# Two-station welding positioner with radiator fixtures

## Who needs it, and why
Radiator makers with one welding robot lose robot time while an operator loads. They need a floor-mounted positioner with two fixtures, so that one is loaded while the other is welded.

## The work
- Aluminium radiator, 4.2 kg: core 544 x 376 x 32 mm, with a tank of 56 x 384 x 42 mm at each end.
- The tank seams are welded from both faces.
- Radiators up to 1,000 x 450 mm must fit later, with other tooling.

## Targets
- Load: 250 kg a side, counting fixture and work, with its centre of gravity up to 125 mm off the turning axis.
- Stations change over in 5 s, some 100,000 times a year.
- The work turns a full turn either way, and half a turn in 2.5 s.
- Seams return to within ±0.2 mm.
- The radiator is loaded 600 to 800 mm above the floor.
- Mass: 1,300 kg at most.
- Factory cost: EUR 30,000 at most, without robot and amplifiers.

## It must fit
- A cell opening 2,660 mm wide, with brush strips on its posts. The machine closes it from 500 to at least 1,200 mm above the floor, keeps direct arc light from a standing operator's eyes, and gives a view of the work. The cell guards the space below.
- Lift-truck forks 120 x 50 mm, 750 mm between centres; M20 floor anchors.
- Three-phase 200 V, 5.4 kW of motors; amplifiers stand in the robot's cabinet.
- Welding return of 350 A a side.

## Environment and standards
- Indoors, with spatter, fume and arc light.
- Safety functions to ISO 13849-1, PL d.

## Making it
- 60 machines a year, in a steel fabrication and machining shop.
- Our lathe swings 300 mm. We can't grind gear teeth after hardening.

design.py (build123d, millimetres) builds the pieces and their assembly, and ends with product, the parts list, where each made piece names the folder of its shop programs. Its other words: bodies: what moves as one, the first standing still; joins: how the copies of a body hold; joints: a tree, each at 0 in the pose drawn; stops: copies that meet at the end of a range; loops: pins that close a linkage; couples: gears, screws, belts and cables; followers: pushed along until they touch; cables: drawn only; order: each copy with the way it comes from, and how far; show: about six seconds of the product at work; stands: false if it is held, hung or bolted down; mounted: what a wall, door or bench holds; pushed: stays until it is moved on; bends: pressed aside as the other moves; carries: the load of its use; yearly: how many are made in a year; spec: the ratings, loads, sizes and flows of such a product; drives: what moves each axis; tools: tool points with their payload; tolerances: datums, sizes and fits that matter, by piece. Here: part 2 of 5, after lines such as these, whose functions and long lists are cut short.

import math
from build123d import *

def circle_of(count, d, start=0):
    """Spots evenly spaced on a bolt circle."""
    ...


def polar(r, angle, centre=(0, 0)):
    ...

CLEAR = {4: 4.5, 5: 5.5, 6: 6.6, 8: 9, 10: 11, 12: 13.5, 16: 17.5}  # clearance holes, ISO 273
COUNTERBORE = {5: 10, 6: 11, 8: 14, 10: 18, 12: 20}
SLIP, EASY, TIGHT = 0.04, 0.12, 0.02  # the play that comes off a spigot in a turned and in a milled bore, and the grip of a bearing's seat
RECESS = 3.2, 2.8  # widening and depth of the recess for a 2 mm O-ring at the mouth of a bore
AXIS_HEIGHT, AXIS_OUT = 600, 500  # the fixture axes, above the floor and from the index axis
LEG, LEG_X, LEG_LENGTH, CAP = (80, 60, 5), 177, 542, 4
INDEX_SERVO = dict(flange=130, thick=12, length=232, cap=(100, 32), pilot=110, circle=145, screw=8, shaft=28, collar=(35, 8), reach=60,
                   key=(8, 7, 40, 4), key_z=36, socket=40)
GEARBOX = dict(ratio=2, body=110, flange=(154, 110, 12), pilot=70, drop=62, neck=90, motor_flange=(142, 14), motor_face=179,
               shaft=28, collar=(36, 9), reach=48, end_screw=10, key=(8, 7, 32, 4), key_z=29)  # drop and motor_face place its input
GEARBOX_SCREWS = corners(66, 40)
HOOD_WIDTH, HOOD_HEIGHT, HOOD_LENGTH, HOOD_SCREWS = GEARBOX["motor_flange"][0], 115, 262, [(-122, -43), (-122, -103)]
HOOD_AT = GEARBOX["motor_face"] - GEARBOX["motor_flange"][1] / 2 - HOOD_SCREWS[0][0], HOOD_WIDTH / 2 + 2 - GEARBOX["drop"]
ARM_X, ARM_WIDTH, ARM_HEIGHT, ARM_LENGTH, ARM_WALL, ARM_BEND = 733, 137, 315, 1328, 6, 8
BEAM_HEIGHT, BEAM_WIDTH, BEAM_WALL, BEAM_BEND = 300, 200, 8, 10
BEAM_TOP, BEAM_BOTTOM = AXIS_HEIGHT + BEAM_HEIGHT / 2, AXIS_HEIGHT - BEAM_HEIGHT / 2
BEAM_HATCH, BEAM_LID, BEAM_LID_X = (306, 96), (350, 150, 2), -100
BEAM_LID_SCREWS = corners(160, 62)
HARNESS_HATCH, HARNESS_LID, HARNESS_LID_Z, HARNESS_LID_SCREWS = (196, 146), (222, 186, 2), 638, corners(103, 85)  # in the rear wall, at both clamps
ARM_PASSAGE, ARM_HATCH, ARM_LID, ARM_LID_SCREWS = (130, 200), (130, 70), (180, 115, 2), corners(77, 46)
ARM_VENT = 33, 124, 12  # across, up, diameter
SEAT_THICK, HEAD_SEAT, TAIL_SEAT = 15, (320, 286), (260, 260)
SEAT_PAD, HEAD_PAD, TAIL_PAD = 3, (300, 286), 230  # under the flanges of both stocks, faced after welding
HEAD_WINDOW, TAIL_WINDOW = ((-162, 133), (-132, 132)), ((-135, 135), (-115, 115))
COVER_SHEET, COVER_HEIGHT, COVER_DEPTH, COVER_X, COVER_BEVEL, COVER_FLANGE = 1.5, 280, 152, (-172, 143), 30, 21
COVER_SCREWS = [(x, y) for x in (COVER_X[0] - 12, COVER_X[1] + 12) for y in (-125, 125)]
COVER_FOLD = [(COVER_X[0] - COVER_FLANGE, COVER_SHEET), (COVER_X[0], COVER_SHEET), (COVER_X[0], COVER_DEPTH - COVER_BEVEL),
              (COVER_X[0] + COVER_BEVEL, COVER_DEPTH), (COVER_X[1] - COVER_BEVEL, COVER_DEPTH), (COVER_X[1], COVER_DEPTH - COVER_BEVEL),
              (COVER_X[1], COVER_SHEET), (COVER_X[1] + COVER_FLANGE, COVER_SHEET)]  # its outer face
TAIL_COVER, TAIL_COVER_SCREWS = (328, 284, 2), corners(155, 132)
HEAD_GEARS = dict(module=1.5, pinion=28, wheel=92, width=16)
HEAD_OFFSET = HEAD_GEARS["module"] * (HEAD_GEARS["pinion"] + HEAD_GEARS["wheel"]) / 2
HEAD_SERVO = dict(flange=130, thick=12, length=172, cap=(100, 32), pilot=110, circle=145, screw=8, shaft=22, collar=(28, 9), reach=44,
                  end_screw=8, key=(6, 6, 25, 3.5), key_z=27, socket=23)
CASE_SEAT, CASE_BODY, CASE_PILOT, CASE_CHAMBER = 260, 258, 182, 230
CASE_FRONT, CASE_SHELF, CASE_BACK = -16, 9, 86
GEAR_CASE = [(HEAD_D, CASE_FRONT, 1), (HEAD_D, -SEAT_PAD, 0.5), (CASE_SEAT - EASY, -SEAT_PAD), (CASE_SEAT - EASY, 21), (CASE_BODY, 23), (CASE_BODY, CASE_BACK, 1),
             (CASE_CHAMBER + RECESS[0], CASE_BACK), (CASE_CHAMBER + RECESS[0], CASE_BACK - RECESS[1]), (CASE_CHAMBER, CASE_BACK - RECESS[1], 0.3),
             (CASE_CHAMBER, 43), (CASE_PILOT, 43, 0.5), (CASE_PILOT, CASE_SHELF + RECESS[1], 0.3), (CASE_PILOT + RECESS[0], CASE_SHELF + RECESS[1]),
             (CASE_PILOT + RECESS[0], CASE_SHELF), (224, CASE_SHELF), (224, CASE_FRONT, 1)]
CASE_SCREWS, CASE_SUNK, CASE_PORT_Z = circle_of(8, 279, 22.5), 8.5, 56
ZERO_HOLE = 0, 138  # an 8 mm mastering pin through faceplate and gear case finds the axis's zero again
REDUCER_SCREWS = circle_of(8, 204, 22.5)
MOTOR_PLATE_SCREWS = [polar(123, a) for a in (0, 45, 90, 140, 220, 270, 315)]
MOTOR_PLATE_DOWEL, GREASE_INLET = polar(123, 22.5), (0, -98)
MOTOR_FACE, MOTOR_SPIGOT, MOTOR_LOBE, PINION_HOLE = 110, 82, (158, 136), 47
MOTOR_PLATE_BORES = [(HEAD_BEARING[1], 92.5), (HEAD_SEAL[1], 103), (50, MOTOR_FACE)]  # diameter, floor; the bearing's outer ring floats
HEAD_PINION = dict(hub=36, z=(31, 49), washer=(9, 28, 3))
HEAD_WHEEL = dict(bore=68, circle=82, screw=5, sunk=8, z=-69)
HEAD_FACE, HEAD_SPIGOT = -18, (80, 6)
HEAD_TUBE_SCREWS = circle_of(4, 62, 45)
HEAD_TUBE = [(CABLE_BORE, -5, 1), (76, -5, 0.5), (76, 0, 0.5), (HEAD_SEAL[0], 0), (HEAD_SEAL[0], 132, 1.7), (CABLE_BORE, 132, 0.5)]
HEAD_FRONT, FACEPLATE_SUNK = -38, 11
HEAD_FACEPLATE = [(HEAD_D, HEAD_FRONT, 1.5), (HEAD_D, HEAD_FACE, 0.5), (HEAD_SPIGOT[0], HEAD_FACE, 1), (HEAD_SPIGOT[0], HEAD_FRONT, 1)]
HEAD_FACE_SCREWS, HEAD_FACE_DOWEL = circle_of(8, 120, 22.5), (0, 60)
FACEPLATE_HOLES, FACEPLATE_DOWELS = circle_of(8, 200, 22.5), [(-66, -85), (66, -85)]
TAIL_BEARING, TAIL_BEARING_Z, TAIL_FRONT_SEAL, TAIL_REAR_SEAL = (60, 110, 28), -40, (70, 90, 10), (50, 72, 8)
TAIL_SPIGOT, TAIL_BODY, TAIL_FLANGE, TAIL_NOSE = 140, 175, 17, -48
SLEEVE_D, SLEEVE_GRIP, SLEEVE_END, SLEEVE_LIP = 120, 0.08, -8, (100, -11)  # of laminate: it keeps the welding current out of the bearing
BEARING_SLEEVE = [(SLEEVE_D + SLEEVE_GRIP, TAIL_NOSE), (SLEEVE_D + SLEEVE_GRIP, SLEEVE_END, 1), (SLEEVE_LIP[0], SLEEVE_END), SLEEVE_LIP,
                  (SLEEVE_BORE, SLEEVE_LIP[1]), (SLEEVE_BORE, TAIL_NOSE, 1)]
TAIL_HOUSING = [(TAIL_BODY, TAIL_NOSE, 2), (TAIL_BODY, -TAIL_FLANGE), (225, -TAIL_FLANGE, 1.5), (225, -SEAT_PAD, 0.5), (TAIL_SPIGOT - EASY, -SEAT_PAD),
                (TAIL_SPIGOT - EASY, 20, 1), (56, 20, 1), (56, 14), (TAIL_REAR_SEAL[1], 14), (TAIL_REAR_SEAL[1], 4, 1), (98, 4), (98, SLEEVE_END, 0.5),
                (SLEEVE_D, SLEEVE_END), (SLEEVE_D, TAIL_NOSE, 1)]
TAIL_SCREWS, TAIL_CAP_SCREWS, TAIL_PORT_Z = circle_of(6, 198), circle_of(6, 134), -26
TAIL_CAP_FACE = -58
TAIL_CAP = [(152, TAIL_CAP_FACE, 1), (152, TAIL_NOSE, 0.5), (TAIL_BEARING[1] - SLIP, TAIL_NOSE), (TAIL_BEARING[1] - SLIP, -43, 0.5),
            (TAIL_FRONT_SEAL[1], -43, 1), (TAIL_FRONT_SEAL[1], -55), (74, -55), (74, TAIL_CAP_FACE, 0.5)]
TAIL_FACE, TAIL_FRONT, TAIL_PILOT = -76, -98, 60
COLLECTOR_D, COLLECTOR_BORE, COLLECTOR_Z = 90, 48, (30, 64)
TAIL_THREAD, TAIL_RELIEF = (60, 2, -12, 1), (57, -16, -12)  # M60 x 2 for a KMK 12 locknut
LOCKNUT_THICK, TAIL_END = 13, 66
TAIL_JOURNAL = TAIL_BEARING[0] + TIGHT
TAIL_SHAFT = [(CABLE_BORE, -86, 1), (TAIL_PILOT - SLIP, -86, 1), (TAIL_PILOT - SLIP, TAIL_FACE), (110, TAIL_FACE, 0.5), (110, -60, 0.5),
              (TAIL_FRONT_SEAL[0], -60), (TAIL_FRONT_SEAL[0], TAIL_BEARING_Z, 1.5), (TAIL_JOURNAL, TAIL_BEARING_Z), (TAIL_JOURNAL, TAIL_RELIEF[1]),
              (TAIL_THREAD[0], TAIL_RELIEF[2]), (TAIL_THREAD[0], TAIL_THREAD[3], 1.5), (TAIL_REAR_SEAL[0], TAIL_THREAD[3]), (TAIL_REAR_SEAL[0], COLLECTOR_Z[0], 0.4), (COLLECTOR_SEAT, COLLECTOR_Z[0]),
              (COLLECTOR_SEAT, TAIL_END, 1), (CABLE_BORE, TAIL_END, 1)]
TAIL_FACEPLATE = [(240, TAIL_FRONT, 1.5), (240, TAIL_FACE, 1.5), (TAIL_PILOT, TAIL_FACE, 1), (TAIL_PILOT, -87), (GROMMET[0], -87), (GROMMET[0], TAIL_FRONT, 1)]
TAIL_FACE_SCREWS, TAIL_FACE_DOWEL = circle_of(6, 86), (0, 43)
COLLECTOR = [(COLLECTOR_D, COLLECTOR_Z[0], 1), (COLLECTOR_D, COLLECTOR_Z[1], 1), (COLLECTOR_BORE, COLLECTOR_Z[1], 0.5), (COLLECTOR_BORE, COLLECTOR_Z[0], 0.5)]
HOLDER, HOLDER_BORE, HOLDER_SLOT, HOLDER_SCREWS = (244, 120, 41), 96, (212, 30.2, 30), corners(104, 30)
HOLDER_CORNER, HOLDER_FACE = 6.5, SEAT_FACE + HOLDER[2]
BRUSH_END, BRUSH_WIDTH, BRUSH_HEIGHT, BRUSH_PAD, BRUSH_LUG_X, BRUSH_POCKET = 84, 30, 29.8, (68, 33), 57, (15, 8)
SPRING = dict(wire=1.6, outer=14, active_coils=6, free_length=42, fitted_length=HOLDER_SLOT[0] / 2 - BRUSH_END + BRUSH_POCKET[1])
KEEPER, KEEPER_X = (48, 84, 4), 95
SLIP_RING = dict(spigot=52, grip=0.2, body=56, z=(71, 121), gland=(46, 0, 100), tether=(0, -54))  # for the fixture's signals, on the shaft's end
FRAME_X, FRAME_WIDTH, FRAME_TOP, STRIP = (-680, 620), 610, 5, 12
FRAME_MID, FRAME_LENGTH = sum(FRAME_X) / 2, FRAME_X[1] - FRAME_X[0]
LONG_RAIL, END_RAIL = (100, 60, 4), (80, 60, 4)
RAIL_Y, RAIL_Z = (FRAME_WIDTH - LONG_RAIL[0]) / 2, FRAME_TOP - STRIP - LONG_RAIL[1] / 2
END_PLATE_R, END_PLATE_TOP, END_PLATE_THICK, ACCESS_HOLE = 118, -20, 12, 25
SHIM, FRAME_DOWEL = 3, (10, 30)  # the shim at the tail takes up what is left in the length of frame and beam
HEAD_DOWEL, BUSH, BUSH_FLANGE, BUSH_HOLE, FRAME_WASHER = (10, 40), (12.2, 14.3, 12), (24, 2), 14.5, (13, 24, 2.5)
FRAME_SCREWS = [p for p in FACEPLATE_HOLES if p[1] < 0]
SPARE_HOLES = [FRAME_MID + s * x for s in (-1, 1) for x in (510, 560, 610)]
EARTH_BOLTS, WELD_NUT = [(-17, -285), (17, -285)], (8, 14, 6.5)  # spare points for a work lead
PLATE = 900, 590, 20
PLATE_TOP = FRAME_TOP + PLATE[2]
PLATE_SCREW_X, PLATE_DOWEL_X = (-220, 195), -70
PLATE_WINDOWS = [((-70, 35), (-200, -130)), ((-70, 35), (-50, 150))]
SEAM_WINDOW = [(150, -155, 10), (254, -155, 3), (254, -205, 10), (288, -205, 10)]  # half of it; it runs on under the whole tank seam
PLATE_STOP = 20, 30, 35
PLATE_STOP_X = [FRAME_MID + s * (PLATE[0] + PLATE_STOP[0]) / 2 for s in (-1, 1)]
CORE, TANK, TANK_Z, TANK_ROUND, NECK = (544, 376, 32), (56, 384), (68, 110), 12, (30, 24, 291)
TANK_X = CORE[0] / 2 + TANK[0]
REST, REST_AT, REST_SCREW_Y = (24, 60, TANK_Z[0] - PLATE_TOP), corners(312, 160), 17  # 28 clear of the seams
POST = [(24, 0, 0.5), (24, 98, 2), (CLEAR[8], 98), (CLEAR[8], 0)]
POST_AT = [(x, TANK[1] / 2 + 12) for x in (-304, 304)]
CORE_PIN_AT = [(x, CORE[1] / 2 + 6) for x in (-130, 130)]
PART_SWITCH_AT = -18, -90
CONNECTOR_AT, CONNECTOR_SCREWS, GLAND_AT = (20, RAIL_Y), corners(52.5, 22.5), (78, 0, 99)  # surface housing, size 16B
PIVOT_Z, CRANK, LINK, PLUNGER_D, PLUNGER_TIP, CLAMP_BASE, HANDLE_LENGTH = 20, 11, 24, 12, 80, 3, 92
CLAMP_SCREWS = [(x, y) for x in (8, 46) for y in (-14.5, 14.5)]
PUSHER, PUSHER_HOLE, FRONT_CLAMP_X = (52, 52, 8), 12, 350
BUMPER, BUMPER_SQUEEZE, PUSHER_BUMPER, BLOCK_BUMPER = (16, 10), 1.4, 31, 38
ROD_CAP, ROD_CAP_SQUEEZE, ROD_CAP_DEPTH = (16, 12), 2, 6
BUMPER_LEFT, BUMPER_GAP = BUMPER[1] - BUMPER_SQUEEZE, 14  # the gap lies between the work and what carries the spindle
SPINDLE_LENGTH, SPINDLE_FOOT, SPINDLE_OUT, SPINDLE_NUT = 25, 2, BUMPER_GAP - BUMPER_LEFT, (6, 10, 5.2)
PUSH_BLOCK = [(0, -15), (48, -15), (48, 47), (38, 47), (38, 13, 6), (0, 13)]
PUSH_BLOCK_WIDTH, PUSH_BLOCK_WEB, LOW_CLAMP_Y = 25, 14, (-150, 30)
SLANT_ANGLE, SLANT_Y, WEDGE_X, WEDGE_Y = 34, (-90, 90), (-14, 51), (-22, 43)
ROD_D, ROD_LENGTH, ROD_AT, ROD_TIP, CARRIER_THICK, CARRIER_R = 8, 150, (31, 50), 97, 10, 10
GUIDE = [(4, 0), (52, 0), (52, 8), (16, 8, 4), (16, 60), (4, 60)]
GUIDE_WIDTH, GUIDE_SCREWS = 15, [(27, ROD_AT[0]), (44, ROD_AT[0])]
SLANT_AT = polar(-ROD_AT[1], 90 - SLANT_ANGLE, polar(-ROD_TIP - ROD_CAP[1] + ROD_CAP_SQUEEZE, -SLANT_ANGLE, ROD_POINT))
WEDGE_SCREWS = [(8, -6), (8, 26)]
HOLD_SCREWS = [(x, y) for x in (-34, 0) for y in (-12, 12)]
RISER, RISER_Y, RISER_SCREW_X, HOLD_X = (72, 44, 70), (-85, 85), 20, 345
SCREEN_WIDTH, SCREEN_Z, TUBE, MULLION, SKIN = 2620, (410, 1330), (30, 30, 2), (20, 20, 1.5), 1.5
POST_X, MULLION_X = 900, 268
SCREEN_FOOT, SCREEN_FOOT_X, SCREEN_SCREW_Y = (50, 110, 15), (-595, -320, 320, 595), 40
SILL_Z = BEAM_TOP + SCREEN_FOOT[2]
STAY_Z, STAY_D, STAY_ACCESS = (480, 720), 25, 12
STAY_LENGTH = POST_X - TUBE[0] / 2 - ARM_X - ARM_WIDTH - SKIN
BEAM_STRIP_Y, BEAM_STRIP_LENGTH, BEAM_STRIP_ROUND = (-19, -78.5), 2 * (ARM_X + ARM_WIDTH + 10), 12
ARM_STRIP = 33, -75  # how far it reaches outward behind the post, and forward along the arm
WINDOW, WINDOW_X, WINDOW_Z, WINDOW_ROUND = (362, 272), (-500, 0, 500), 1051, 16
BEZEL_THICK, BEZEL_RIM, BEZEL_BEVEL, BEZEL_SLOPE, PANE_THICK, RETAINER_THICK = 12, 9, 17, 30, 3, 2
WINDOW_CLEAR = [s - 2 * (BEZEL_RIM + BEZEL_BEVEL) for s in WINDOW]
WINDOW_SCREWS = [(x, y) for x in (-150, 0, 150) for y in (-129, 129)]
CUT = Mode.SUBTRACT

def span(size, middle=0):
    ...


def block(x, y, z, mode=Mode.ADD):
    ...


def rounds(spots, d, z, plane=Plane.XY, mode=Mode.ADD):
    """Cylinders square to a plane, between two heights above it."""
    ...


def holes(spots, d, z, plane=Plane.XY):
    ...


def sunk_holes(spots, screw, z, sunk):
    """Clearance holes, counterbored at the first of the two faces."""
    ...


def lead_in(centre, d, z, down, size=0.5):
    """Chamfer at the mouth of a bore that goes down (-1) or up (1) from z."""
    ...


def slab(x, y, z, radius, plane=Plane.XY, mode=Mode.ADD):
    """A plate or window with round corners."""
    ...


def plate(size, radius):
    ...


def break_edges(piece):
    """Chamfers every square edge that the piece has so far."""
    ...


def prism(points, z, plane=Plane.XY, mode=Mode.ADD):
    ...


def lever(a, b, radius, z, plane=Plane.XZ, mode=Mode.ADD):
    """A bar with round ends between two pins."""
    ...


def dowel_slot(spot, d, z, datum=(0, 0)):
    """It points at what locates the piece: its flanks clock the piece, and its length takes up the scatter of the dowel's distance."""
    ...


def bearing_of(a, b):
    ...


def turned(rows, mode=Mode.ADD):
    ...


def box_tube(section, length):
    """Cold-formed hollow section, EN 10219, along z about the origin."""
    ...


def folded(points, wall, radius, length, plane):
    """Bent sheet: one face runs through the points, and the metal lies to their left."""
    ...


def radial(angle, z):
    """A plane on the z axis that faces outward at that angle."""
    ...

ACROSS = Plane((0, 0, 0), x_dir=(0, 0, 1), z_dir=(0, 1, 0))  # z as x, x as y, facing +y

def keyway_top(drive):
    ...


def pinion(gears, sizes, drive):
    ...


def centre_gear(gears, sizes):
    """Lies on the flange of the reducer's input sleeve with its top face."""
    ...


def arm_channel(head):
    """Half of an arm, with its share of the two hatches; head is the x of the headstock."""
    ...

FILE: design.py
def make_outer_arm_channel():
    with BuildPart() as half:
        web = 0, ARM_WALL
        arm_channel(-AXIS_OUT)
        slab([-AXIS_OUT - x for x in HEAD_WINDOW[0][::-1]], HEAD_WINDOW[1], web, 25, mode=CUT)
        slab([AXIS_OUT + x for x in TAIL_WINDOW[0]], TAIL_WINDOW[1], web, 25, mode=CUT)
        holes([(-AXIS_OUT - x, y) for x, y in COVER_SCREWS] + [(AXIS_OUT + x, y) for x, y in TAIL_COVER_SCREWS], 5, web)
        holes([(0, z - AXIS_HEIGHT) for z in STAY_Z], 6, web)
    return half.part


def arm_cap(vents):
    with BuildPart() as cap:
        plate((ARM_WIDTH, ARM_HEIGHT, ARM_WALL), ARM_BEND + ARM_WALL)
        break_edges(cap)
        holes([(s * ARM_VENT[0], s * ARM_VENT[1]) for s in vents], ARM_VENT[2], (0, ARM_WALL))
    return cap.part


def make_head_arm_cap():
    return arm_cap((1, -1))


def make_tail_arm_cap():
    return arm_cap((1,))


def make_head_seat():
    """Like the tail seat, it is welded round its outer edge only. In one set-up of the welded H-frame the seats are bored in line and their pads faced."""
    with BuildPart() as seat:
        plate((*HEAD_SEAT, SEAT_THICK), 40)
        holes([(0, 0)], CASE_SEAT, (0, SEAT_THICK))
        lead_in((0, 0), CASE_SEAT, 0, 1)
        holes(CASE_SCREWS, 8, (0, SEAT_THICK))
    return seat.part


def make_tail_seat():
    with BuildPart() as seat:
        plate((*TAIL_SEAT, SEAT_THICK), 40)
        holes([(0, 0)], TAIL_SPIGOT, (0, SEAT_THICK))
        lead_in((0, 0), TAIL_SPIGOT, 0, 1)
        holes(TAIL_SCREWS, 10, (0, SEAT_THICK))
        holes(HOLDER_SCREWS, 6, (0, SEAT_THICK))
    return seat.part


def make_head_pad():
    with BuildPart() as pad:
        through = 0, SEAT_PAD
        rounds([(0, 0)], HEAD_PAD[0], through)
        block(span(HEAD_PAD[0]), span(HEAD_PAD[1]), through, Mode.INTERSECT)
        holes([(0, 0)], CASE_SEAT + 1, through)
        holes(CASE_SCREWS, CLEAR[8], through)
    return pad.part


def make_tail_pad():
    with BuildPart() as pad:
        through = 0, SEAT_PAD
        rounds([(0, 0)], TAIL_PAD, through)
        holes([(0, 0)], TAIL_SPIGOT + 1, through)
        holes(TAIL_SCREWS, CLEAR[10], through)
    return pad.part


def lid(size, screws, screw, dressed=False):
    with BuildPart() as sheet:
        plate(size, 6)
        if dressed:
            break_edges(sheet)
        holes(screws, CLEAR[screw], (0, size[2]))
    return sheet.part


def make_beam_lid():
    return lid(BEAM_LID, BEAM_LID_SCREWS, 6, dressed=True)


def make_harness_lid():
    return lid(HARNESS_LID, HARNESS_LID_SCREWS, 6)


def make_arm_lid():
    return lid(ARM_LID, ARM_LID_SCREWS, 6)


def make_tail_cover():
    return lid(TAIL_COVER, TAIL_COVER_SCREWS, 5, dressed=True)


def make_drive_cover():
    with BuildPart() as cover:
        folded(COVER_FOLD[::-1], COVER_SHEET, COVER_SHEET, COVER_HEIGHT - 2 * COVER_SHEET, Plane.XZ)
        break_edges(cover)
        holes(COVER_SCREWS, CLEAR[5], (0, COVER_SHEET))
    return cover.part


def make_drive_cover_end():
    with BuildPart() as end:
        prism([(COVER_X[0], 0), *[(*p, 2 * COVER_SHEET) for p in COVER_FOLD[2:6]], (COVER_X[1], 0)], (0, COVER_SHEET))
        break_edges(end)
    return end.part


# ---------------------------------------------------------------- headstock and tailstock

def make_gear_case():
    with BuildPart() as case:
        turned(GEAR_CASE)
        sunk_holes(CASE_SCREWS, 8, (CASE_FRONT, -SEAT_PAD), CASE_SUNK)
        holes([ZERO_HOLE], 8, (CASE_FRONT, -SEAT_PAD))
        holes(REDUCER_SCREWS, 10, (CASE_SHELF, CASE_SHELF + 20))
        holes(MOTOR_PLATE_SCREWS, 6, (CASE_BACK - 14, CASE_BACK))
        holes([MOTOR_PLATE_DOWEL], 5, (CASE_BACK - 10, CASE_BACK))
        holes([(0, 0)], 10, (CASE_CHAMBER / 2 - 1, CASE_BODY / 2), radial(90, CASE_PORT_Z))  # air and spent grease out, M10 x 1
    return case.part


def make_motor_plate():
    with BuildPart() as cover:
        motor, through = (-HEAD_OFFSET, 0), (MOTOR_SPIGOT, MOTOR_FACE)
        with BuildSketch(Plane.XY.offset(CASE_BACK)) as shape:
            Circle(CASE_BODY / 2)
            RectangleRounded(*MOTOR_LOBE, 10, align=(Align.MAX, Align.CENTER))
            fillet(shape.vertices().filter_by(lambda v: v.X < 0 and abs(math.hypot(v.X, v.Y) - CASE_BODY / 2) < 0.01), 12)
        extrude(amount=MOTOR_FACE - CASE_BACK)
        rounds([(0, 0)], CASE_CHAMBER - SLIP, (MOTOR_SPIGOT, CASE_BACK))
        for d, floor in MOTOR_PLATE_BORES:
            holes([(0, 0)], d, (MOTOR_SPIGOT, floor))
        lead_in((0, 0), MOTOR_PLATE_BORES[0][0], MOTOR_SPIGOT, 1)
        holes([motor], PINION_HOLE, through)
        holes([motor], HEAD_SERVO["pilot"], (MOTOR_FACE - 6, MOTOR_FACE))
        holes([motor], HEAD_SERVO["pilot"] + RECESS[0], (MOTOR_FACE - RECESS[1], MOTOR_FACE))
        holes([(x - HEAD_OFFSET, y) for x, y in circle_of(4, HEAD_SERVO["circle"], 45)], 8, (MOTOR_FACE - 15, MOTOR_FACE))
        holes(MOTOR_PLATE_SCREWS, CLEAR[6], through)
        holes([MOTOR_PLATE_DOWEL], 5, through)
        holes([GREASE_INLET], 10, through)  # M10 x 1
    return cover.part


def make_head_pinion():
    return pinion(HEAD_GEARS, HEAD_PINION, HEAD_SERVO)


def make_head_gear():
    return centre_gear(HEAD_GEARS, HEAD_WHEEL)


def make_head_cable_tube():
    with BuildPart() as tube:
        turned(HEAD_TUBE)
        holes(HEAD_TUBE_SCREWS, CLEAR[4], (-5, 0))
    return tube.part


def faceplate(rows, faces, screws, pins):
    with BuildPart() as disc:
        turned(rows)
        sunk_holes(screws, 10, faces, FACEPLATE_SUNK)
        holes(pins, 8, faces)
        holes(FACEPLATE_HOLES, 12, faces)
        holes(FACEPLATE_DOWELS, 10, faces)
    return disc.part


def make_head_faceplate():
    return faceplate(HEAD_FACEPLATE, (HEAD_FRONT, HEAD_FACE), HEAD_FACE_SCREWS, [HEAD_FACE_DOWEL, ZERO_HOLE])


def make_tail_faceplate():
    return faceplate(TAIL_FACEPLATE, (TAIL_FRONT, TAIL_FACE), TAIL_FACE_SCREWS, [TAIL_FACE_DOWEL])


def make_tail_housing():
    with BuildPart() as housing:
        turned(TAIL_HOUSING)
        holes(TAIL_SCREWS, CLEAR[10], (-TAIL_FLANGE, -SEAT_PAD))
        holes(TAIL_CAP_SCREWS, 6, (TAIL_NOSE, TAIL_NOSE + 13))
        holes([(0, 0)], 5, (SLEEVE_D / 2 - 1, TAIL_BODY / 2), radial(90, TAIL_PORT_Z))  # grease way to the bearing's groove
        holes([(0, 0)], 6, (TAIL_BODY / 2 - 10, TAIL_BODY / 2), radial(90, TAIL_PORT_Z))
    return housing.part


def make_bearing_sleeve():
    with BuildPart() as sleeve:
        turned(BEARING_SLEEVE)
        holes([(0, 0)], 6, (TAIL_BEARING[1] / 2 - 1, SLEEVE_D / 2 + 1), radial(90, TAIL_PORT_Z))  # it is pressed in with this hole under the nipple
    return sleeve.part


def make_tail_cap():
    with BuildPart() as cap:
        turned(TAIL_CAP)
        holes(TAIL_CAP_SCREWS, CLEAR[6], (TAIL_CAP_FACE, TAIL_NOSE))
    return cap.part


def make_tail_shaft():
    with BuildPart() as shaft:
        d, start, end = TAIL_RELIEF
        turned(TAIL_SHAFT)
        turned([(d, start), (d, end), (TAIL_JOURNAL, end), (TAIL_JOURNAL, start)], CUT)
        holes(TAIL_FACE_SCREWS, 10, (TAIL_FACE, -60))
        holes([TAIL_FACE_DOWEL], 8, (TAIL_FACE, -60))
    return shaft.part


def make_collector_ring():
    with BuildPart() as ring:
        turned(COLLECTOR)
    return ring.part


def make_brush_holder():
    with BuildPart() as holder:
        plate(HOLDER, 10)
        holes([(0, 0)], HOLDER_BORE, (0, HOLDER[2]))
        slab(span(HOLDER_SLOT[0]), span(HOLDER_SLOT[1]), (HOLDER[2] - HOLDER_SLOT[2], HOLDER[2]), HOLDER_CORNER, mode=CUT)
        holes(HOLDER_SCREWS, CLEAR[6], (0, HOLDER[2]))
        holes([SLIP_RING["tether"]], 4, (HOLDER[2] - 12, HOLDER[2]))
    return holder.part


def make_brush():
    """Bought, of copper-graphite, which runs dry on copper; bedded to the collector ring, whose axis is z."""
    with BuildPart() as brush:
        block((0, BRUSH_END), span(BRUSH_WIDTH), (0, BRUSH_HEIGHT))
        block((0, BRUSH_PAD[0]), span(BRUSH_WIDTH), (0, BRUSH_PAD[1]))
        holes([(0, 0)], COLLECTOR_D, (0, BRUSH_PAD[1]))
        holes([(BRUSH_LUG_X, 0)], 8, (BRUSH_PAD[1] - 16, BRUSH_PAD[1]))
        holes([(0, BRUSH_HEIGHT / 2)], BRUSH_POCKET[0], (BRUSH_END - BRUSH_POCKET[1], BRUSH_END), Plane.YZ)
    return brush.part


def make_brush_spring():
    """Presses with 70 N. Drawn as the room that its coils fill"""
    with BuildPart() as spring:
        rounds([(0, 0)], SPRING["outer"], (0, SPRING["fitted_length"]))
        holes([(0, 0)], SPRING["outer"] - 2 * SPRING["wire"], (0, SPRING["fitted_length"]))
    return spring.part


def make_brush_keeper():
    return lid(KEEPER, [(x - KEEPER_X, y) for x, y in HOLDER_SCREWS if x > 0], 6)


# ---------------------------------------------------------------- fixture

def make_long_rail():
    with BuildPart() as rail:
        box_tube(LONG_RAIL, FRAME_LENGTH - 2 * END_RAIL[0])
        break_edges(rail)
    return rail.part


def make_end_rail():
    """Its -x wall lies on the end plate; the screws go in through the other wall."""
    with BuildPart() as rail:
        w, h, wall = END_RAIL
        spots = [(z - RAIL_Z, y) for y, z in FRAME_SCREWS if abs(z - RAIL_Z) < h / 2]
        box_tube(END_RAIL, FRAME_WIDTH - 2 * CAP)
        holes(spots, BUSH_HOLE, (-w / 2, wall - w / 2), Plane.YZ)
        holes(spots, ACCESS_HOLE, (w / 2 - wall, w / 2), Plane.YZ)
        holes([(-y, x) for x, y in EARTH_BOLTS], CLEAR[8], (-h / 2, wall - h / 2), ACROSS)
    return rail.part


def make_long_strip():
    with BuildPart() as strip:
        block(FRAME_X, span(LONG_RAIL[0]), (0, STRIP))
        break_edges(strip)
        holes([(x, 0) for x in (*SPARE_HOLES, *PLATE_SCREW_X)], 10, (0, STRIP))
        holes([(x, 0) for x in PLATE_STOP_X], 8, (0, STRIP))
        holes([(PLATE_DOWEL_X, 0)], 12, (0, STRIP))
    return strip.part


def make_end_strip():
    with BuildPart() as strip:
        block(span(END_RAIL[0]), span(FRAME_WIDTH - 2 * LONG_RAIL[0]), (0, STRIP))
    return strip.part


def frame_end(thick, screw_hole, dowel_hole):
    with BuildPart() as end:
        through = 0, thick
        rounds([(0, 0)], 2 * END_PLATE_R, through)
        block(span(2 * END_PLATE_R), (END_PLATE_TOP, END_PLATE_R), through, CUT)
        holes(FRAME_SCREWS, screw_hole, through)
        holes(FACEPLATE_DOWELS, dowel_hole, through)
    return end.part


def make_end_plate():
    return frame_end(END_PLATE_THICK, BUSH_HOLE, FRAME_DOWEL[0])


def make_frame_shim():
    return frame_end(SHIM, CLEAR[12], CLEAR[FRAME_DOWEL[0]])


def make_frame_insulator():
    return make_frame_shim()


def on_plate(places, spots):
    return [tuple((place * Pos(*spot)).position)[:2] for place in places for spot in spots]


FRONT_CLAMPS = [Pos(x, -TANK[1] / 2 - BUMPER_GAP - PUSHER[2] - PLUNGER_TIP, PLATE_TOP) * Rot(0, 0, 90) for x in (-FRONT_CLAMP_X, FRONT_CLAMP_X)]
LOW_CLAMPS = [Pos(-TANK_X - BUMPER_GAP - PUSH_BLOCK[1][0] - PLUNGER_TIP, y, PLATE_TOP) for y in LOW_CLAMP_Y]
SLANT_CLAMPS = [Pos(SLANT_AT[0], y, SLANT_AT[1]) * Rot(0, SLANT_ANGLE, 0) for y in SLANT_Y]
HOLD_CLAMPS = [Pos(HOLD_X, y, PLATE_TOP + RISER[2]) * Rot(0, 0, 180) for y in RISER_Y]
WEDGES = [Pos(SLANT_AT[0], y, PLATE_TOP) for y in SLANT_Y]
RISERS = [Pos(TANK_X + RISER[0] / 2, y, PLATE_TOP) for y in RISER_Y]
RESTS = [Pos(x, y, PLATE_TOP) for x, y in REST_AT]
REST_SCREWS, RISER_SCREWS = [(0, -REST_SCREW_Y), (0, REST_SCREW_Y)], [(-RISER_SCREW_X, 0), (RISER_SCREW_X, 0)]
RISER_TAPS = [(HOLD_X - TANK_X - RISER[0] / 2 - x, y) for x, y in HOLD_SCREWS]
PLATE_SCREWS = [(x, y) for x in PLATE_SCREW_X for y in (-RAIL_Y, RAIL_Y)]
PLATE_DOWELS = [(PLATE_DOWEL_X, y) for y in (-RAIL_Y, RAIL_Y)]


def make_fixture_plate():
    with BuildPart() as base:
        through = 0, PLATE[2]
        slab(span(PLATE[0], FRAME_MID), span(PLATE[1]), through, 5)
        for x, y in PLATE_WINDOWS:
            slab(x, y, through, 10, mode=CUT)
        for s in (-1, 1):
            prism([(s * x, y, r) for x, y, r in SEAM_WINDOW] + [(s * x, -y, r) for x, y, r in SEAM_WINDOW[::-1]], through, mode=CUT)
        holes(PLATE_SCREWS, CLEAR[10], through)
        holes(PLATE_DOWELS[:1] + CORE_PIN_AT, 12, through)
        dowel_slot(PLATE_DOWELS[1], 12, through, PLATE_DOWELS[0])
        holes([PART_SWITCH_AT], 12, through)  # M12 x 1
        holes(on_plate(FRONT_CLAMPS + LOW_CLAMPS, CLAMP_SCREWS) + on_plate([Pos(*CONNECTOR_AT)], CONNECTOR_SCREWS), 5, through)
        holes(on_plate(RESTS, REST_SCREWS) + POST_AT, 8, through)
        holes(on_plate(RISERS, RISER_SCREWS) + on_plate(WEDGES, WEDGE_SCREWS), CLEAR[8], through)
    return base.part


def make_plate_stop():
    with BuildPart() as stop:
        plate(PLATE_STOP, 2)
        sunk_holes([(0, 0)], 8, (PLATE_STOP[2], 0), 9)
    return stop.part


def make_tank_rest():
    with BuildPart() as rest:
        plate(REST, 2)
        sunk_holes(REST_SCREWS, 8, (REST[2], 0), 17)
    return rest.part


def make_stop_post():
    with BuildPart() as post:
        turned(POST)
    return post.part


def make_clamp_riser():
    """Also the fixed stop for the right tank."""
    with BuildPart() as riser:
        plate(RISER, 2)
        holes(RISER_SCREWS, 8, (0, 18))
        holes(RISER_TAPS, 5, (RISER[2] - 12, RISER[2]))
    return riser.part


WEDGE_FACE = Plane(Pos(0, 0, SLANT_AT[1] - PLATE_TOP) * Rot(0, SLANT_ANGLE, 0))


def wedge_height(x):
    return WEDGE_FACE.origin.Z - x * math.tan(math.radians(SLANT_ANGLE))

def make_clamp_wedge():
    with BuildPart() as wedge:
        back, front = [(x, wedge_height(x)) for x in WEDGE_X]
        prism([(back[0], 0), (front[0], 0), front, back], [-y for y in WEDGE_Y], Plane.XZ)
        holes(WEDGE_SCREWS, 8, (0, 18))
        holes(CLAMP_SCREWS + GUIDE_SCREWS, 5, (-12, 0), WEDGE_FACE)
    return wedge.part


def make_rod_guide():
    with BuildPart() as guide:
        prism(GUIDE, span(GUIDE_WIDTH), Plane.XZ)
        holes([(x, 0) for x, y in GUIDE_SCREWS], CLEAR[5], (0, GUIDE[2][1]))
        holes([(0, ROD_AT[1])], ROD_D + 0.1, (GUIDE[0][0], GUIDE[3][0]), Plane.YZ)
    return guide.part


CARRIER_ROD = ROD_AT[0], ROD_AT[1] - PIVOT_Z
CARRIER_SCREW = Plane((*CARRIER_ROD, CARRIER_THICK / 2), x_dir=(0, 0, 1), z_dir=(*polar(1, bearing_of((0, 0), CARRIER_ROD) + 90), 0))


def make_rod_carrier():
    with BuildPart() as carrier:
        lever((0, 0), CARRIER_ROD, CARRIER_R, (0, CARRIER_THICK), Plane.XY)
        holes([(0, 0)], CLEAR[6], (0, CARRIER_THICK))
        holes([CARRIER_ROD], ROD_D, (0, CARRIER_THICK))
        holes([(0, 0)], 5, (0, CARRIER_R), CARRIER_SCREW)
    return carrier.part


def make_pusher():
    with BuildPart() as pusher:
        slab((-PUSHER_HOLE, PUSHER[0] - PUSHER_HOLE), (-PUSHER_HOLE, PUSHER[1] - PUSHER_HOLE), span(PUSHER[2]), 4)
        holes([(0, 0)], CLEAR[6], span(PUSHER[2]))
        holes([(PUSHER_BUMPER, PUSHER_BUMPER)], 6, span(PUSHER[2]))
    return pusher.part


def make_push_block():
    with BuildPart() as push:
        prism(PUSH_BLOCK, span(PUSH_BLOCK_WIDTH), Plane.XZ)
        holes([(0, 0)], CLEAR[6], (0, PUSH_BLOCK_WEB), Plane.YZ)
        holes([(0, 0)], COUNTERBORE[6], (PUSH_BLOCK_WEB, PUSH_BLOCK[1][0]), Plane.YZ)
        holes([(0, BLOCK_BUMPER)], 6, (0, PUSH_BLOCK[1][0]), Plane.YZ)
    return push.part


# ---------------------------------------------------------------- screen

POST_LENGTH = SCREEN_Z[1] - TUBE[1] - SCREEN_Z[0]
WING_RAIL_LENGTH = SCREEN_WIDTH / 2 - POST_X - 1.5 * TUBE[0]
SILL_LENGTH = 2 * POST_X - TUBE[0]
MULLION_LENGTH = SCREEN_Z[1] - SILL_Z - 2 * TUBE[1]
POST_MID = SCREEN_Z[0] + POST_LENGTH / 2
STAY_HOLES = [(0, z - POST_MID) for z in STAY_Z]
LAP = 10  # of the sheets on the tubes
CENTRE_SHEET = span(SILL_LENGTH + 2 * LAP), (SILL_Z + TUBE[1] - LAP - WINDOW_Z, SCREEN_Z[1] - TUBE[1] + LAP - WINDOW_Z)
WING_SHEET = WING_RAIL_LENGTH + 2 * LAP, POST_LENGTH - TUBE[1] + 2 * LAP, SKIN


def screen_tube(section, length, dressed=False):
    with BuildPart() as tube:
        box_tube(section, length)
        if dressed:
            break_edges(tube)
    return tube.part


def make_screen_top_rail():
    return screen_tube(TUBE, SCREEN_WIDTH, dressed=True)


def make_screen_sill():
    return screen_tube(TUBE, SILL_LENGTH)


def make_wing_rail():
    return screen_tube(TUBE, WING_RAIL_LENGTH)


def make_outer_post():
    return screen_tube(TUBE, POST_LENGTH, dressed=True)


def make_mullion():
    return screen_tube(MULLION, MULLION_LENGTH)


def make_inner_post():
    with BuildPart() as post:
        box_tube(TUBE, POST_LENGTH)
        break_edges(post)
        holes(STAY_HOLES, CLEAR[6], (-TUBE[0] / 2, 0), Plane.YZ)
        holes(STAY_HOLES, STAY_ACCESS, (0, TUBE[0] / 2), Plane.YZ)
    return post.part


def make_screen_stay():
    """A spacer between post and arm strip, cut to fit."""
    with BuildPart() as stay:
        rounds([(0, 0)], STAY_D, (0, STAY_LENGTH))
        holes([(0, 0)], CLEAR[6], (0, STAY_LENGTH))
    return stay.part


def make_screen_foot():
    return lid(SCREEN_FOOT, [(0, -SCREEN_SCREW_Y), (0, SCREEN_SCREW_Y)], 8)


def make_beam_strip():
    """Lies on the screen's feet; its edge is dressed to stand close on the beam, whose top is z = 0, and on the arms."""
    with BuildPart() as strip:
        (back, front), top = BEAM_STRIP_Y, SCREEN_FOOT[2] + SKIN
        folded([(back, top), (front, top), (front, 0)], SKIN, SKIN, BEAM_STRIP_LENGTH, Plane.YZ)
        break_edges(strip)
        for s in (-1, 1):
            slab(span(ARM_WIDTH, s * (ARM_X + ARM_WIDTH / 2)), span(ARM_HEIGHT, AXIS_HEIGHT - BEAM_TOP), (0, BEAM_WIDTH / 2), BEAM_STRIP_ROUND, Plane.XZ, CUT)
        holes([(x, -SCREEN_SCREW_Y) for x in SCREEN_FOOT_X], CLEAR[8], (SCREEN_FOOT[2], top))
    return strip.part


def make_arm_strip():
    """Lies on the arm's outer face, x = 0, under the stays, and laps behind the post. Turned upside down it fits the other arm."""
    with BuildPart() as strip:
        (out, front), back = ARM_STRIP, TUBE[1] / 2 + SKIN
        folded([(out, back), (0, back), (0, front)], SKIN, SKIN, 2 * (SILL_Z - AXIS_HEIGHT), Plane.XY)
        break_edges(strip)
        holes([(0, z - AXIS_HEIGHT) for z in STAY_Z], CLEAR[6], (0, SKIN), Plane.YZ)
    return strip.part


def make_centre_sheet():
    with BuildPart() as sheet:
        slab(*CENTRE_SHEET, (0, SKIN), 2)
        break_edges(sheet)
        for x in WINDOW_X:
            slab(span(WINDOW_CLEAR[0] + 10, x), span(WINDOW_CLEAR[1] + 10), (0, SKIN), 8, mode=CUT)
            holes([(x + u, v) for u, v in WINDOW_SCREWS], CLEAR[4], (0, SKIN))
    return sheet.part


def make_wing_sheet():
    with BuildPart() as sheet:
        plate(WING_SHEET, 2)
        break_edges(sheet)
    return sheet.part


BEZEL_DROP, BEZEL_CORNER = BEZEL_BEVEL * math.tan(math.radians(BEZEL_SLOPE)), 5


def make_window_bezel():
    with BuildPart() as bezel:
        plate((*WINDOW, BEZEL_THICK), WINDOW_ROUND)
        slab(span(WINDOW_CLEAR[0]), span(WINDOW_CLEAR[1]), (0, BEZEL_THICK), BEZEL_CORNER, mode=CUT)
        for z, grown in ((BEZEL_THICK - BEZEL_DROP, 0), (BEZEL_THICK, BEZEL_BEVEL)):
            with BuildSketch(Plane.XY.offset(z)):
                RectangleRounded(WINDOW_CLEAR[0] + 2 * grown, WINDOW_CLEAR[1] + 2 * grown, BEZEL_CORNER + grown)
        loft(ruled=True, mode=CUT)
        holes(WINDOW_SCREWS, 4, (0, 7))
    return bezel.part


def make_window_pane():
    with BuildPart() as pane:
        plate((*WINDOW, PANE_THICK), WINDOW_ROUND)
        holes(WINDOW_SCREWS, CLEAR[5], (0, PANE_THICK))
    return pane.part


def make_window_retainer():
    with BuildPart() as retainer:
        plate((*WINDOW, RETAINER_THICK), WINDOW_ROUND)
        slab(span(WINDOW_CLEAR[0]), span(WINDOW_CLEAR[1]), (0, RETAINER_THICK), BEZEL_CORNER, mode=CUT)
        break_edges(retainer)
        holes(WINDOW_SCREWS, CLEAR[4], (0, RETAINER_THICK))
    return retainer.part


# ---------------------------------------------------------------- bought parts

CAP_HEAD = {4: (7, 3), 5: (8.5, 4), 6: (10, 5), 8: (13, 6), 10: (16, 8), 12: (18, 10), 16: (24, 14)}  # diameter, key
BUTTON_HEAD = {4: (7.6, 2.2, 2.5), 5: (9.5, 2.75, 3), 6: (10.5, 3.3, 4), 8: (14, 4.4, 5), 10: (17.5, 5.5, 6)}  # diameter, height, key
HEXAGON_HEAD = {8: (13, 5.3), 16: (24, 10)}  # across flats, height
SOCKET_HEIGHT, ENCODER_THREAD = 20, 17  # the circular connectors are M17 x 1, M23 x 1 and M40 x 1.5
TAP_DEPTH = {4: 10, 5: 12, 8: 19, 10: 20, 12: 24}  # in the reducers' outputs and the shafts' ends
LUG_PALM, LUG_END = 2.4, (31, 0, 5.3)
EARTH_PALM, EARTH_END, EARTH_WASHER = 1.5, (22, 0, 3.8), (5.3, 10, 0.6)
GRIP_MOUTH, BLADE_END, BAR_END, EYE = 44, 84, 36, 4.5  # along a clamp's handle; radius round its pins


def hexagon(across, z, mode=Mode.ADD):
    prism(circle_of(6, across / math.cos(math.radians(30))), z, mode=mode)


def make_screw(standard, d, length):
    with BuildPart() as screw:
        shank = [(0, -length), (d, -length, 0.5), (d, 0)]
        if standard == "ISO4762":
            turned([*shank, (CAP_HEAD[d][0], 0), (CAP_HEAD[d][0], d, 0.08 * d), (0, d)])
            hexagon(CAP_HEAD[d][1], (0.45 * d, d), CUT)
        elif standard == "ISO7380":
            across, high, key = BUTTON_HEAD[d]
            turned([*shank, (across, 0), (across, 0.15 * high), (0.8 * across, 0.65 * high), (0.5 * across, high), (0, high)])
            hexagon(key, (0.3 * high, high), CUT)
        elif standard == "ISO4017":
            turned([*shank, (0, 0)])
            hexagon(HEXAGON_HEAD[d][0], (0, HEXAGON_HEAD[d][1]))
        else:
            turned([*shank, (0, 0)])
            hexagon(d / 2, (-3, 0), CUT)
    return screw.part


def make_dowel(d, length):
    with BuildPart() as pin:
        turned([(0, 0), (d, 0, d / 10), (d, length, d / 10), (0, length)])
    return pin.part


def make_ground_dowel(d, length):
    """Tolerance m6."""
    return make_dowel(d + TIGHT, length)


def make_diamond_pin(d, length, shank):
    """Its round shank is pressed in; its head bears on two lands that face along y, and is relieved along x."""
    with BuildPart() as pin:
        land, relief = d / 8, 0.4 * d
        turned([(0, 0), (d + TIGHT, 0, d / 10), (d + TIGHT, shank), (d - SLIP, shank), (d - SLIP, length, d / 10), (0, length)])
        for s in (-1, 1):
            prism([(s * land, d / 2), (s * relief, 0), (s * land, -d / 2), (s * d, -d / 2), (s * d, d / 2)], (shank, length), mode=CUT)
    return pin.part


def make_pull_dowel():
    d, length = FRAME_DOWEL
    with BuildPart() as pin:
        turned([(0, 0), (d + TIGHT, 0, 1), (d + TIGHT, length, 0.5), (6, length), (6, length - 10), (0, length - 10)])
    return pin.part


def make_bumper():
    """Bonded to a spindle's foot, at z = 0."""
    with BuildPart() as bumper:
        turned([(0, 0), (BUMPER[0], 0), (*BUMPER, 0.5), (0, BUMPER[1])])
    return bumper.part


def make_spindle():
    """Its foot's face is z = 0; a key in its other end sets it."""
    with BuildPart() as spindle:
        end = -SPINDLE_FOOT - SPINDLE_LENGTH
        turned([(0, end), (6, end, 0.5), (6, -SPINDLE_FOOT), (BUMPER[0], -SPINDLE_FOOT), (BUMPER[0], 0), (0, 0)])
        hexagon(3, (end, end + 3), CUT)
    return spindle.part


def make_rod_cap():
    """Stretched over a press rod's end, which lies at z = 0."""
    with BuildPart() as cap:
        bore = ROD_D - 0.4
        turned([(0, 0), (bore, 0), (bore, -ROD_CAP_DEPTH), (ROD_CAP[0], -ROD_CAP_DEPTH), (*ROD_CAP, 0.5), (0, ROD_CAP[1])])
    return cap.part


def make_screw_bush():
    """Its flange stands on z = 0."""
    with BuildPart() as bush:
        (bore, d, length), (flange, thick) = BUSH, BUSH_FLANGE
        turned([(bore, -length), (d, -length, 0.4), (d, 0), (flange, 0), (flange, thick), (bore, thick)])
    return bush.part


def make_ring(bore, outside, height):
    with BuildPart() as ring:
        turned([(bore, 0), (outside, 0), (outside, height), (bore, height)])
    return ring.part


def make_nut(d, across, height):
    with BuildPart() as nut:
        hexagon(across, (0, height))
        holes([(0, 0)], d, (0, height))
    return nut.part


def make_o_ring(bore, cord):
    with BuildPart() as ring:
        Torus((bore + cord) / 2, cord / 2)
    return ring.part


def make_shaft_seal(d, outside, width):
    """The air side lies on z = 0."""
    room = outside - d
    with BuildPart() as seal:
        turned([(d + a * room, b * width) for a, b in ((0.93, 0), (1, 0.1), (1, 0.9), (0.93, 1), (0.72, 1), (0.72, 0.28))]
               + [(d + 2 * a * width, b * width) for a, b in ((0.3, 0.28), (0.25, 0.42), (0.4, 0.62), (0.3, 0.95), (0.23, 0.95), (0, 0.72), (0.2, 0.28), (0.22, 0))])
    return seal.part


def make_bearing_outer(d, outside, width):
    pitch, ball = (d + outside) / 2, (outside - d) / 4
    with BuildPart() as ring:
        turned([(pitch + 0.6 * ball, 0), (outside, 0, 0.4), (outside, width, 0.4), (pitch + 0.6 * ball, width)])
        with Locations((0, 0, width / 2)):
            Torus(pitch / 2, ball / 2 + 0.03, mode=CUT)
    return ring.part


def make_bearing_inner(d, outside, width):
    """The inner ring with its balls."""
    pitch, ball = (d + outside) / 2, (outside - d) / 4
    with BuildPart() as ring:
        turned([(d, 0, 0.4), (pitch - 0.6 * ball, 0), (pitch - 0.6 * ball, width), (d, width, 0.4)])
        with Locations((0, 0, width / 2)):
            with PolarLocations(pitch / 2, 20):
                Sphere(ball / 2)
    return ring.part


RACE, ROLLER, ROLLER_LEAN = 50.5, 11, 8  # the tail bearing's spherical race, its rollers, and the lean of each row


def make_tail_bearing_outer():
    d, outside, width = TAIL_BEARING
    with BuildPart() as ring:
        turned([(0, 0), (outside, 0, 1), (outside, width, 1), (0, width)])
        with Locations((0, 0, width / 2)):
            Sphere(RACE, mode=CUT)
    return ring.part


def make_tail_bearing_inner():
    """The inner ring with both rows of rollers."""
    d, outside, width = TAIL_BEARING
    with BuildPart() as ring:
        turned([(d, 0, 1), (75, 0), (81, width / 2), (75, width), (d, width, 1)])
        with Locations(*[Pos(0, 0, width / 2) * Rot(0, 0, 22.5 * k) * Rot(0, lean, 0) * Pos(RACE - ROLLER / 2 - 0.25, 0, 0)
                         for k in range(16) for lean in (-ROLLER_LEAN, ROLLER_LEAN)]):
            Cylinder(ROLLER / 2, 9)
        with Locations((0, 0, 0)):
            turned([(74, 2.5), (80, 2.5), (82, width / 2), (80, width - 2.5), (74, width - 2.5)])
    return ring.part


def make_locknut():
    with BuildPart() as nut:
        turned([(TAIL_THREAD[0], 0), (73, 0), (80, 2), (80, LOCKNUT_THICK, 0.5), (TAIL_THREAD[0], LOCKNUT_THICK)])
        with PolarLocations(40, 4):
            Box(6, 7, 30, mode=CUT)
    return nut.part


def make_key(drive):
    width, height, length, depth = drive["key"]
    with BuildPart() as key:
        lever(((width - length) / 2, 0), ((length - width) / 2, 0), width / 2, (0, height), Plane.XY)
    return key.part


def make_grease_nipple(d, across):
    with BuildPart() as nipple:
        turned([(0, -5.5), (d, -5.5, 0.6), (d, 0), (6, 3), (4.9, 4.4), (4.9, 5.8), (6.5, 6.8), (6.5, 7.9), (3.2, 10.5), (0, 10.5)])
        hexagon(across, (0, 3))
        holes([(0, 0)], 2.5, (-5.5, 3))
    return nipple.part


def make_screw_plug():
    with BuildPart() as plug:
        turned([(0, -8), (10, -8, 0.6), (10, 0), (14, 0), (14, 3, 0.4), (0, 3)])
        hexagon(5, (-2, 3), CUT)
    return plug.part


def servo_sockets(servo):
    """Where the power and encoder sockets end: (distance from the axis, z)."""
    cap_d, cap_length = servo["cap"]
    return (servo["flange"] / 2 - 2 + SOCKET_HEIGHT, cap_length + 35 - servo["length"]), (cap_d / 2 + SOCKET_HEIGHT, cap_length / 2 - servo["length"])


def rotor_rows(servo, play):
    end, core = servo["cap"][1] - servo["length"], 0.5 * servo["flange"] + 10 * play
    d, brake = servo["shaft"] + play, 0.6 * servo["flange"] + 10 * play
    return [(0, end - 15 - play), (d, end - 15 - play), (d, end + 12 - play), (brake, end + 12 - play), (brake, end + 18 + play), (d, end + 18 + play),
            (d, end + 45 - play), (core, end + 45 - play), (core, -30 + play), (d, -30 + play)]


def make_servo(servo):
    """Stator, brake and encoder; the flange's face is z = 0 and the sockets face -y."""
    size, (cap_d, cap_length) = servo["flange"], servo["cap"]
    with BuildPart() as motor:
        slab(span(size), span(size), (-servo["thick"], 0), 10)
        prism(circle_of(8, (size - 4) / math.cos(math.radians(22.5)), 22.5), (cap_length - servo["length"], -servo["thick"]))
        turned([(0, -servo["length"]), (cap_d, -servo["length"], 3), (cap_d, 0), (0, 0)])
        turned([(0, 0), (servo["pilot"] - SLIP, 0), (servo["pilot"] - SLIP, 5, 0.5), (0, 5)])
        for (out, z), d in zip(servo_sockets(servo), (servo["socket"], ENCODER_THREAD)):
            rounds([(0, z)], d, (out - SOCKET_HEIGHT - 3, out), Plane.XZ)
            block(span(d + 4), (SOCKET_HEIGHT + 3 - out, SOCKET_HEIGHT - 4 - out), span(d + 4, z))
        holes(circle_of(4, servo["circle"], 45), CLEAR[servo["screw"]], (-servo["thick"], 0))
        turned([*rotor_rows(servo, 0.1), (servo["shaft"] + 0.1, 5), (0, 5)], CUT)
    return motor.part


def keyed_shaft(rows, drive):
    """A shaft that comes out of a pilot, with a collar, a key seat and, if it takes a pinion, a tapped end."""
    (width, height, length, depth), (collar, seat), d, end = drive["key"], drive["collar"], drive["shaft"], drive["reach"]
    turned([*rows, (rows[-1][0], 5.1), (collar, 5.1), (collar, seat), (d, seat), (d, end, 1), (0, end)])
    lever(*[(0, drive["key_z"] + s * (length - width) / 2) for s in (-1, 1)], width / 2, (d / 2 - depth, d), Plane.YZ, CUT)
    if "end_screw" in drive:
        holes([(0, 0)], drive["end_screw"], (end - TAP_DEPTH[drive["end_screw"]], end))


def make_rotor(servo):
    with BuildPart() as rotor:
        keyed_shaft(rotor_rows(servo, 0), servo)
    return rotor.part


def plug_outlet(d):
    """Where the cable leaves an angle plug; the small ones have one body."""
    return max(d + 19, 42), 0, max(d / 2 + 6.5, 18)


def make_angle_plug(d):
    """Keyed circular plug; its coupling ring takes the socket below z = 0, and the cable leaves along +x."""
    reach, _, level = plug_outlet(d)
    with BuildPart() as plug:
        top = level + max(d / 2 + 0.5, 12)
        turned([(d, -10), (d + 5, -10, 0.5), (d + 5, 4, 1), (d + 1, 4), (d + 1, top, 1 if d > 30 else 3), (0, top), (0, 0), (d, 0)])
        rounds([(0, level)], d - 2, (0, reach), Plane.YZ)
    return plug.part


GEARBOX_INPUT = Plane((0, 0, -GEARBOX["drop"]), x_dir=(1, 0, 0), z_dir=(0, 1, 0))  # z runs from the output's axis to the motor
BEVEL_FACE, GEARBOX_SHAFT, GEARBOX_SLEEVE = (26, 40), 30, (50, 110, GEARBOX["motor_face"] - INDEX_SERVO["collar"][1] - 2)
GEARBOX_ROOM = 90, -95, -35


def make_gearbox_case():
    """Its flange's face is z = 0, and the motor comes from +y."""
    size, face, (square, thick), (room, floor, roof), (sleeve, start, end) = GEARBOX["body"], GEARBOX["motor_face"], GEARBOX["motor_flange"], GEARBOX_ROOM, GEARBOX_SLEEVE
    with BuildPart() as case:
        slab(span(GEARBOX["flange"][0]), span(GEARBOX["flange"][1]), (-GEARBOX["flange"][2], 0), 8)
        slab(span(size), span(size), (-GEARBOX["drop"] - size / 2, 0), 6)
        turned([(0, 0), (GEARBOX["pilot"] - SLIP, 0), (GEARBOX["pilot"] - SLIP, 5, 0.5), (0, 5)])
        rounds([(0, 0)], GEARBOX["neck"], (0, face), GEARBOX_INPUT)
        slab(span(square), span(square), (face - thick, face), 8, GEARBOX_INPUT)
        holes(GEARBOX_SCREWS, CLEAR[10], (-GEARBOX["flange"][2], 0))
        holes([(0, 0)], room, (floor, roof))
        holes([(0, 0)], GEARBOX_SHAFT + 0.1, (floor - 13.1, 5))
        for d, z in ((GEARBOX_SHAFT + 0.1, (0, start)), (sleeve + 0.1, (start - 0.1, end + 0.1)), (40, (end, face)), (INDEX_SERVO["pilot"], (face - 6, face))):
            holes([(0, 0)], d, z, GEARBOX_INPUT)
        holes(circle_of(4, INDEX_SERVO["circle"], 45), 8, (face - thick, face), GEARBOX_INPUT)
        for s in (-1, 1):
            holes([(HOOD_AT[0] + y, HOOD_AT[1] + z) for y, z in HOOD_SCREWS], 5, (s * square / 2, s * (square / 2 - 10)), Plane.YZ)
    return case.part


def make_gearbox_output():
    """With its bevel wheel, drawn as its pitch cone"""
    room, floor, roof = GEARBOX_ROOM
    cone = [(2 * r, r / GEARBOX["ratio"] - GEARBOX["drop"]) for r in BEVEL_FACE]
    with BuildPart() as shaft:
        keyed_shaft([(0, floor - 13), (GEARBOX_SHAFT, floor - 13), (GEARBOX_SHAFT, cone[0][1]), *cone, (cone[1][0], roof - 0.1), (GEARBOX_SHAFT, roof - 0.1)], GEARBOX)
    return shaft.part


def make_gearbox_input():
    """The bevel pinion, with a sleeve for the motor's keyed shaft; z runs toward the motor."""
    cone, (sleeve, start, end) = [(2 * z / GEARBOX["ratio"] - 0.6, z) for z in BEVEL_FACE], GEARBOX_SLEEVE
    with BuildPart() as shaft:
        bore = GEARBOX["motor_face"] - INDEX_SERVO["reach"] - 2, end
        turned([(0, cone[0][1]), *cone, (GEARBOX_SHAFT, cone[1][1]), (GEARBOX_SHAFT, start), (sleeve, start), (sleeve, end), (0, end)])
        holes([(0, 0)], INDEX_SERVO["shaft"], bore)
        lead_in((0, 0), INDEX_SERVO["shaft"], end, -1)
        block((0, keyway_top(INDEX_SERVO)), span(INDEX_SERVO["key"][0]), bore, CUT)
    return shaft.part


def make_reducer_case(unit):
    """Pin housing of a hollow cycloidal reducer; it seats on z = 0 and the output faces +z."""
    (d, thick), bore = unit["flange"], unit["output"] + 0.1
    with BuildPart() as case:
        turned([(d, 0, 0.5), (d, thick, 1), (unit["pilot"], thick), (unit["pilot"], unit["front"], 1), (bore, unit["front"]), (bore, thick), (bore + 20, thick),
                (bore + 20, 0), (bore, 0), (bore, unit["back"]), (unit["pilot"], unit["back"], 1), (unit["pilot"], 0)])
        holes(unit["bolts"][0], CLEAR[unit["bolts"][1]], (0, thick))
    return case.part
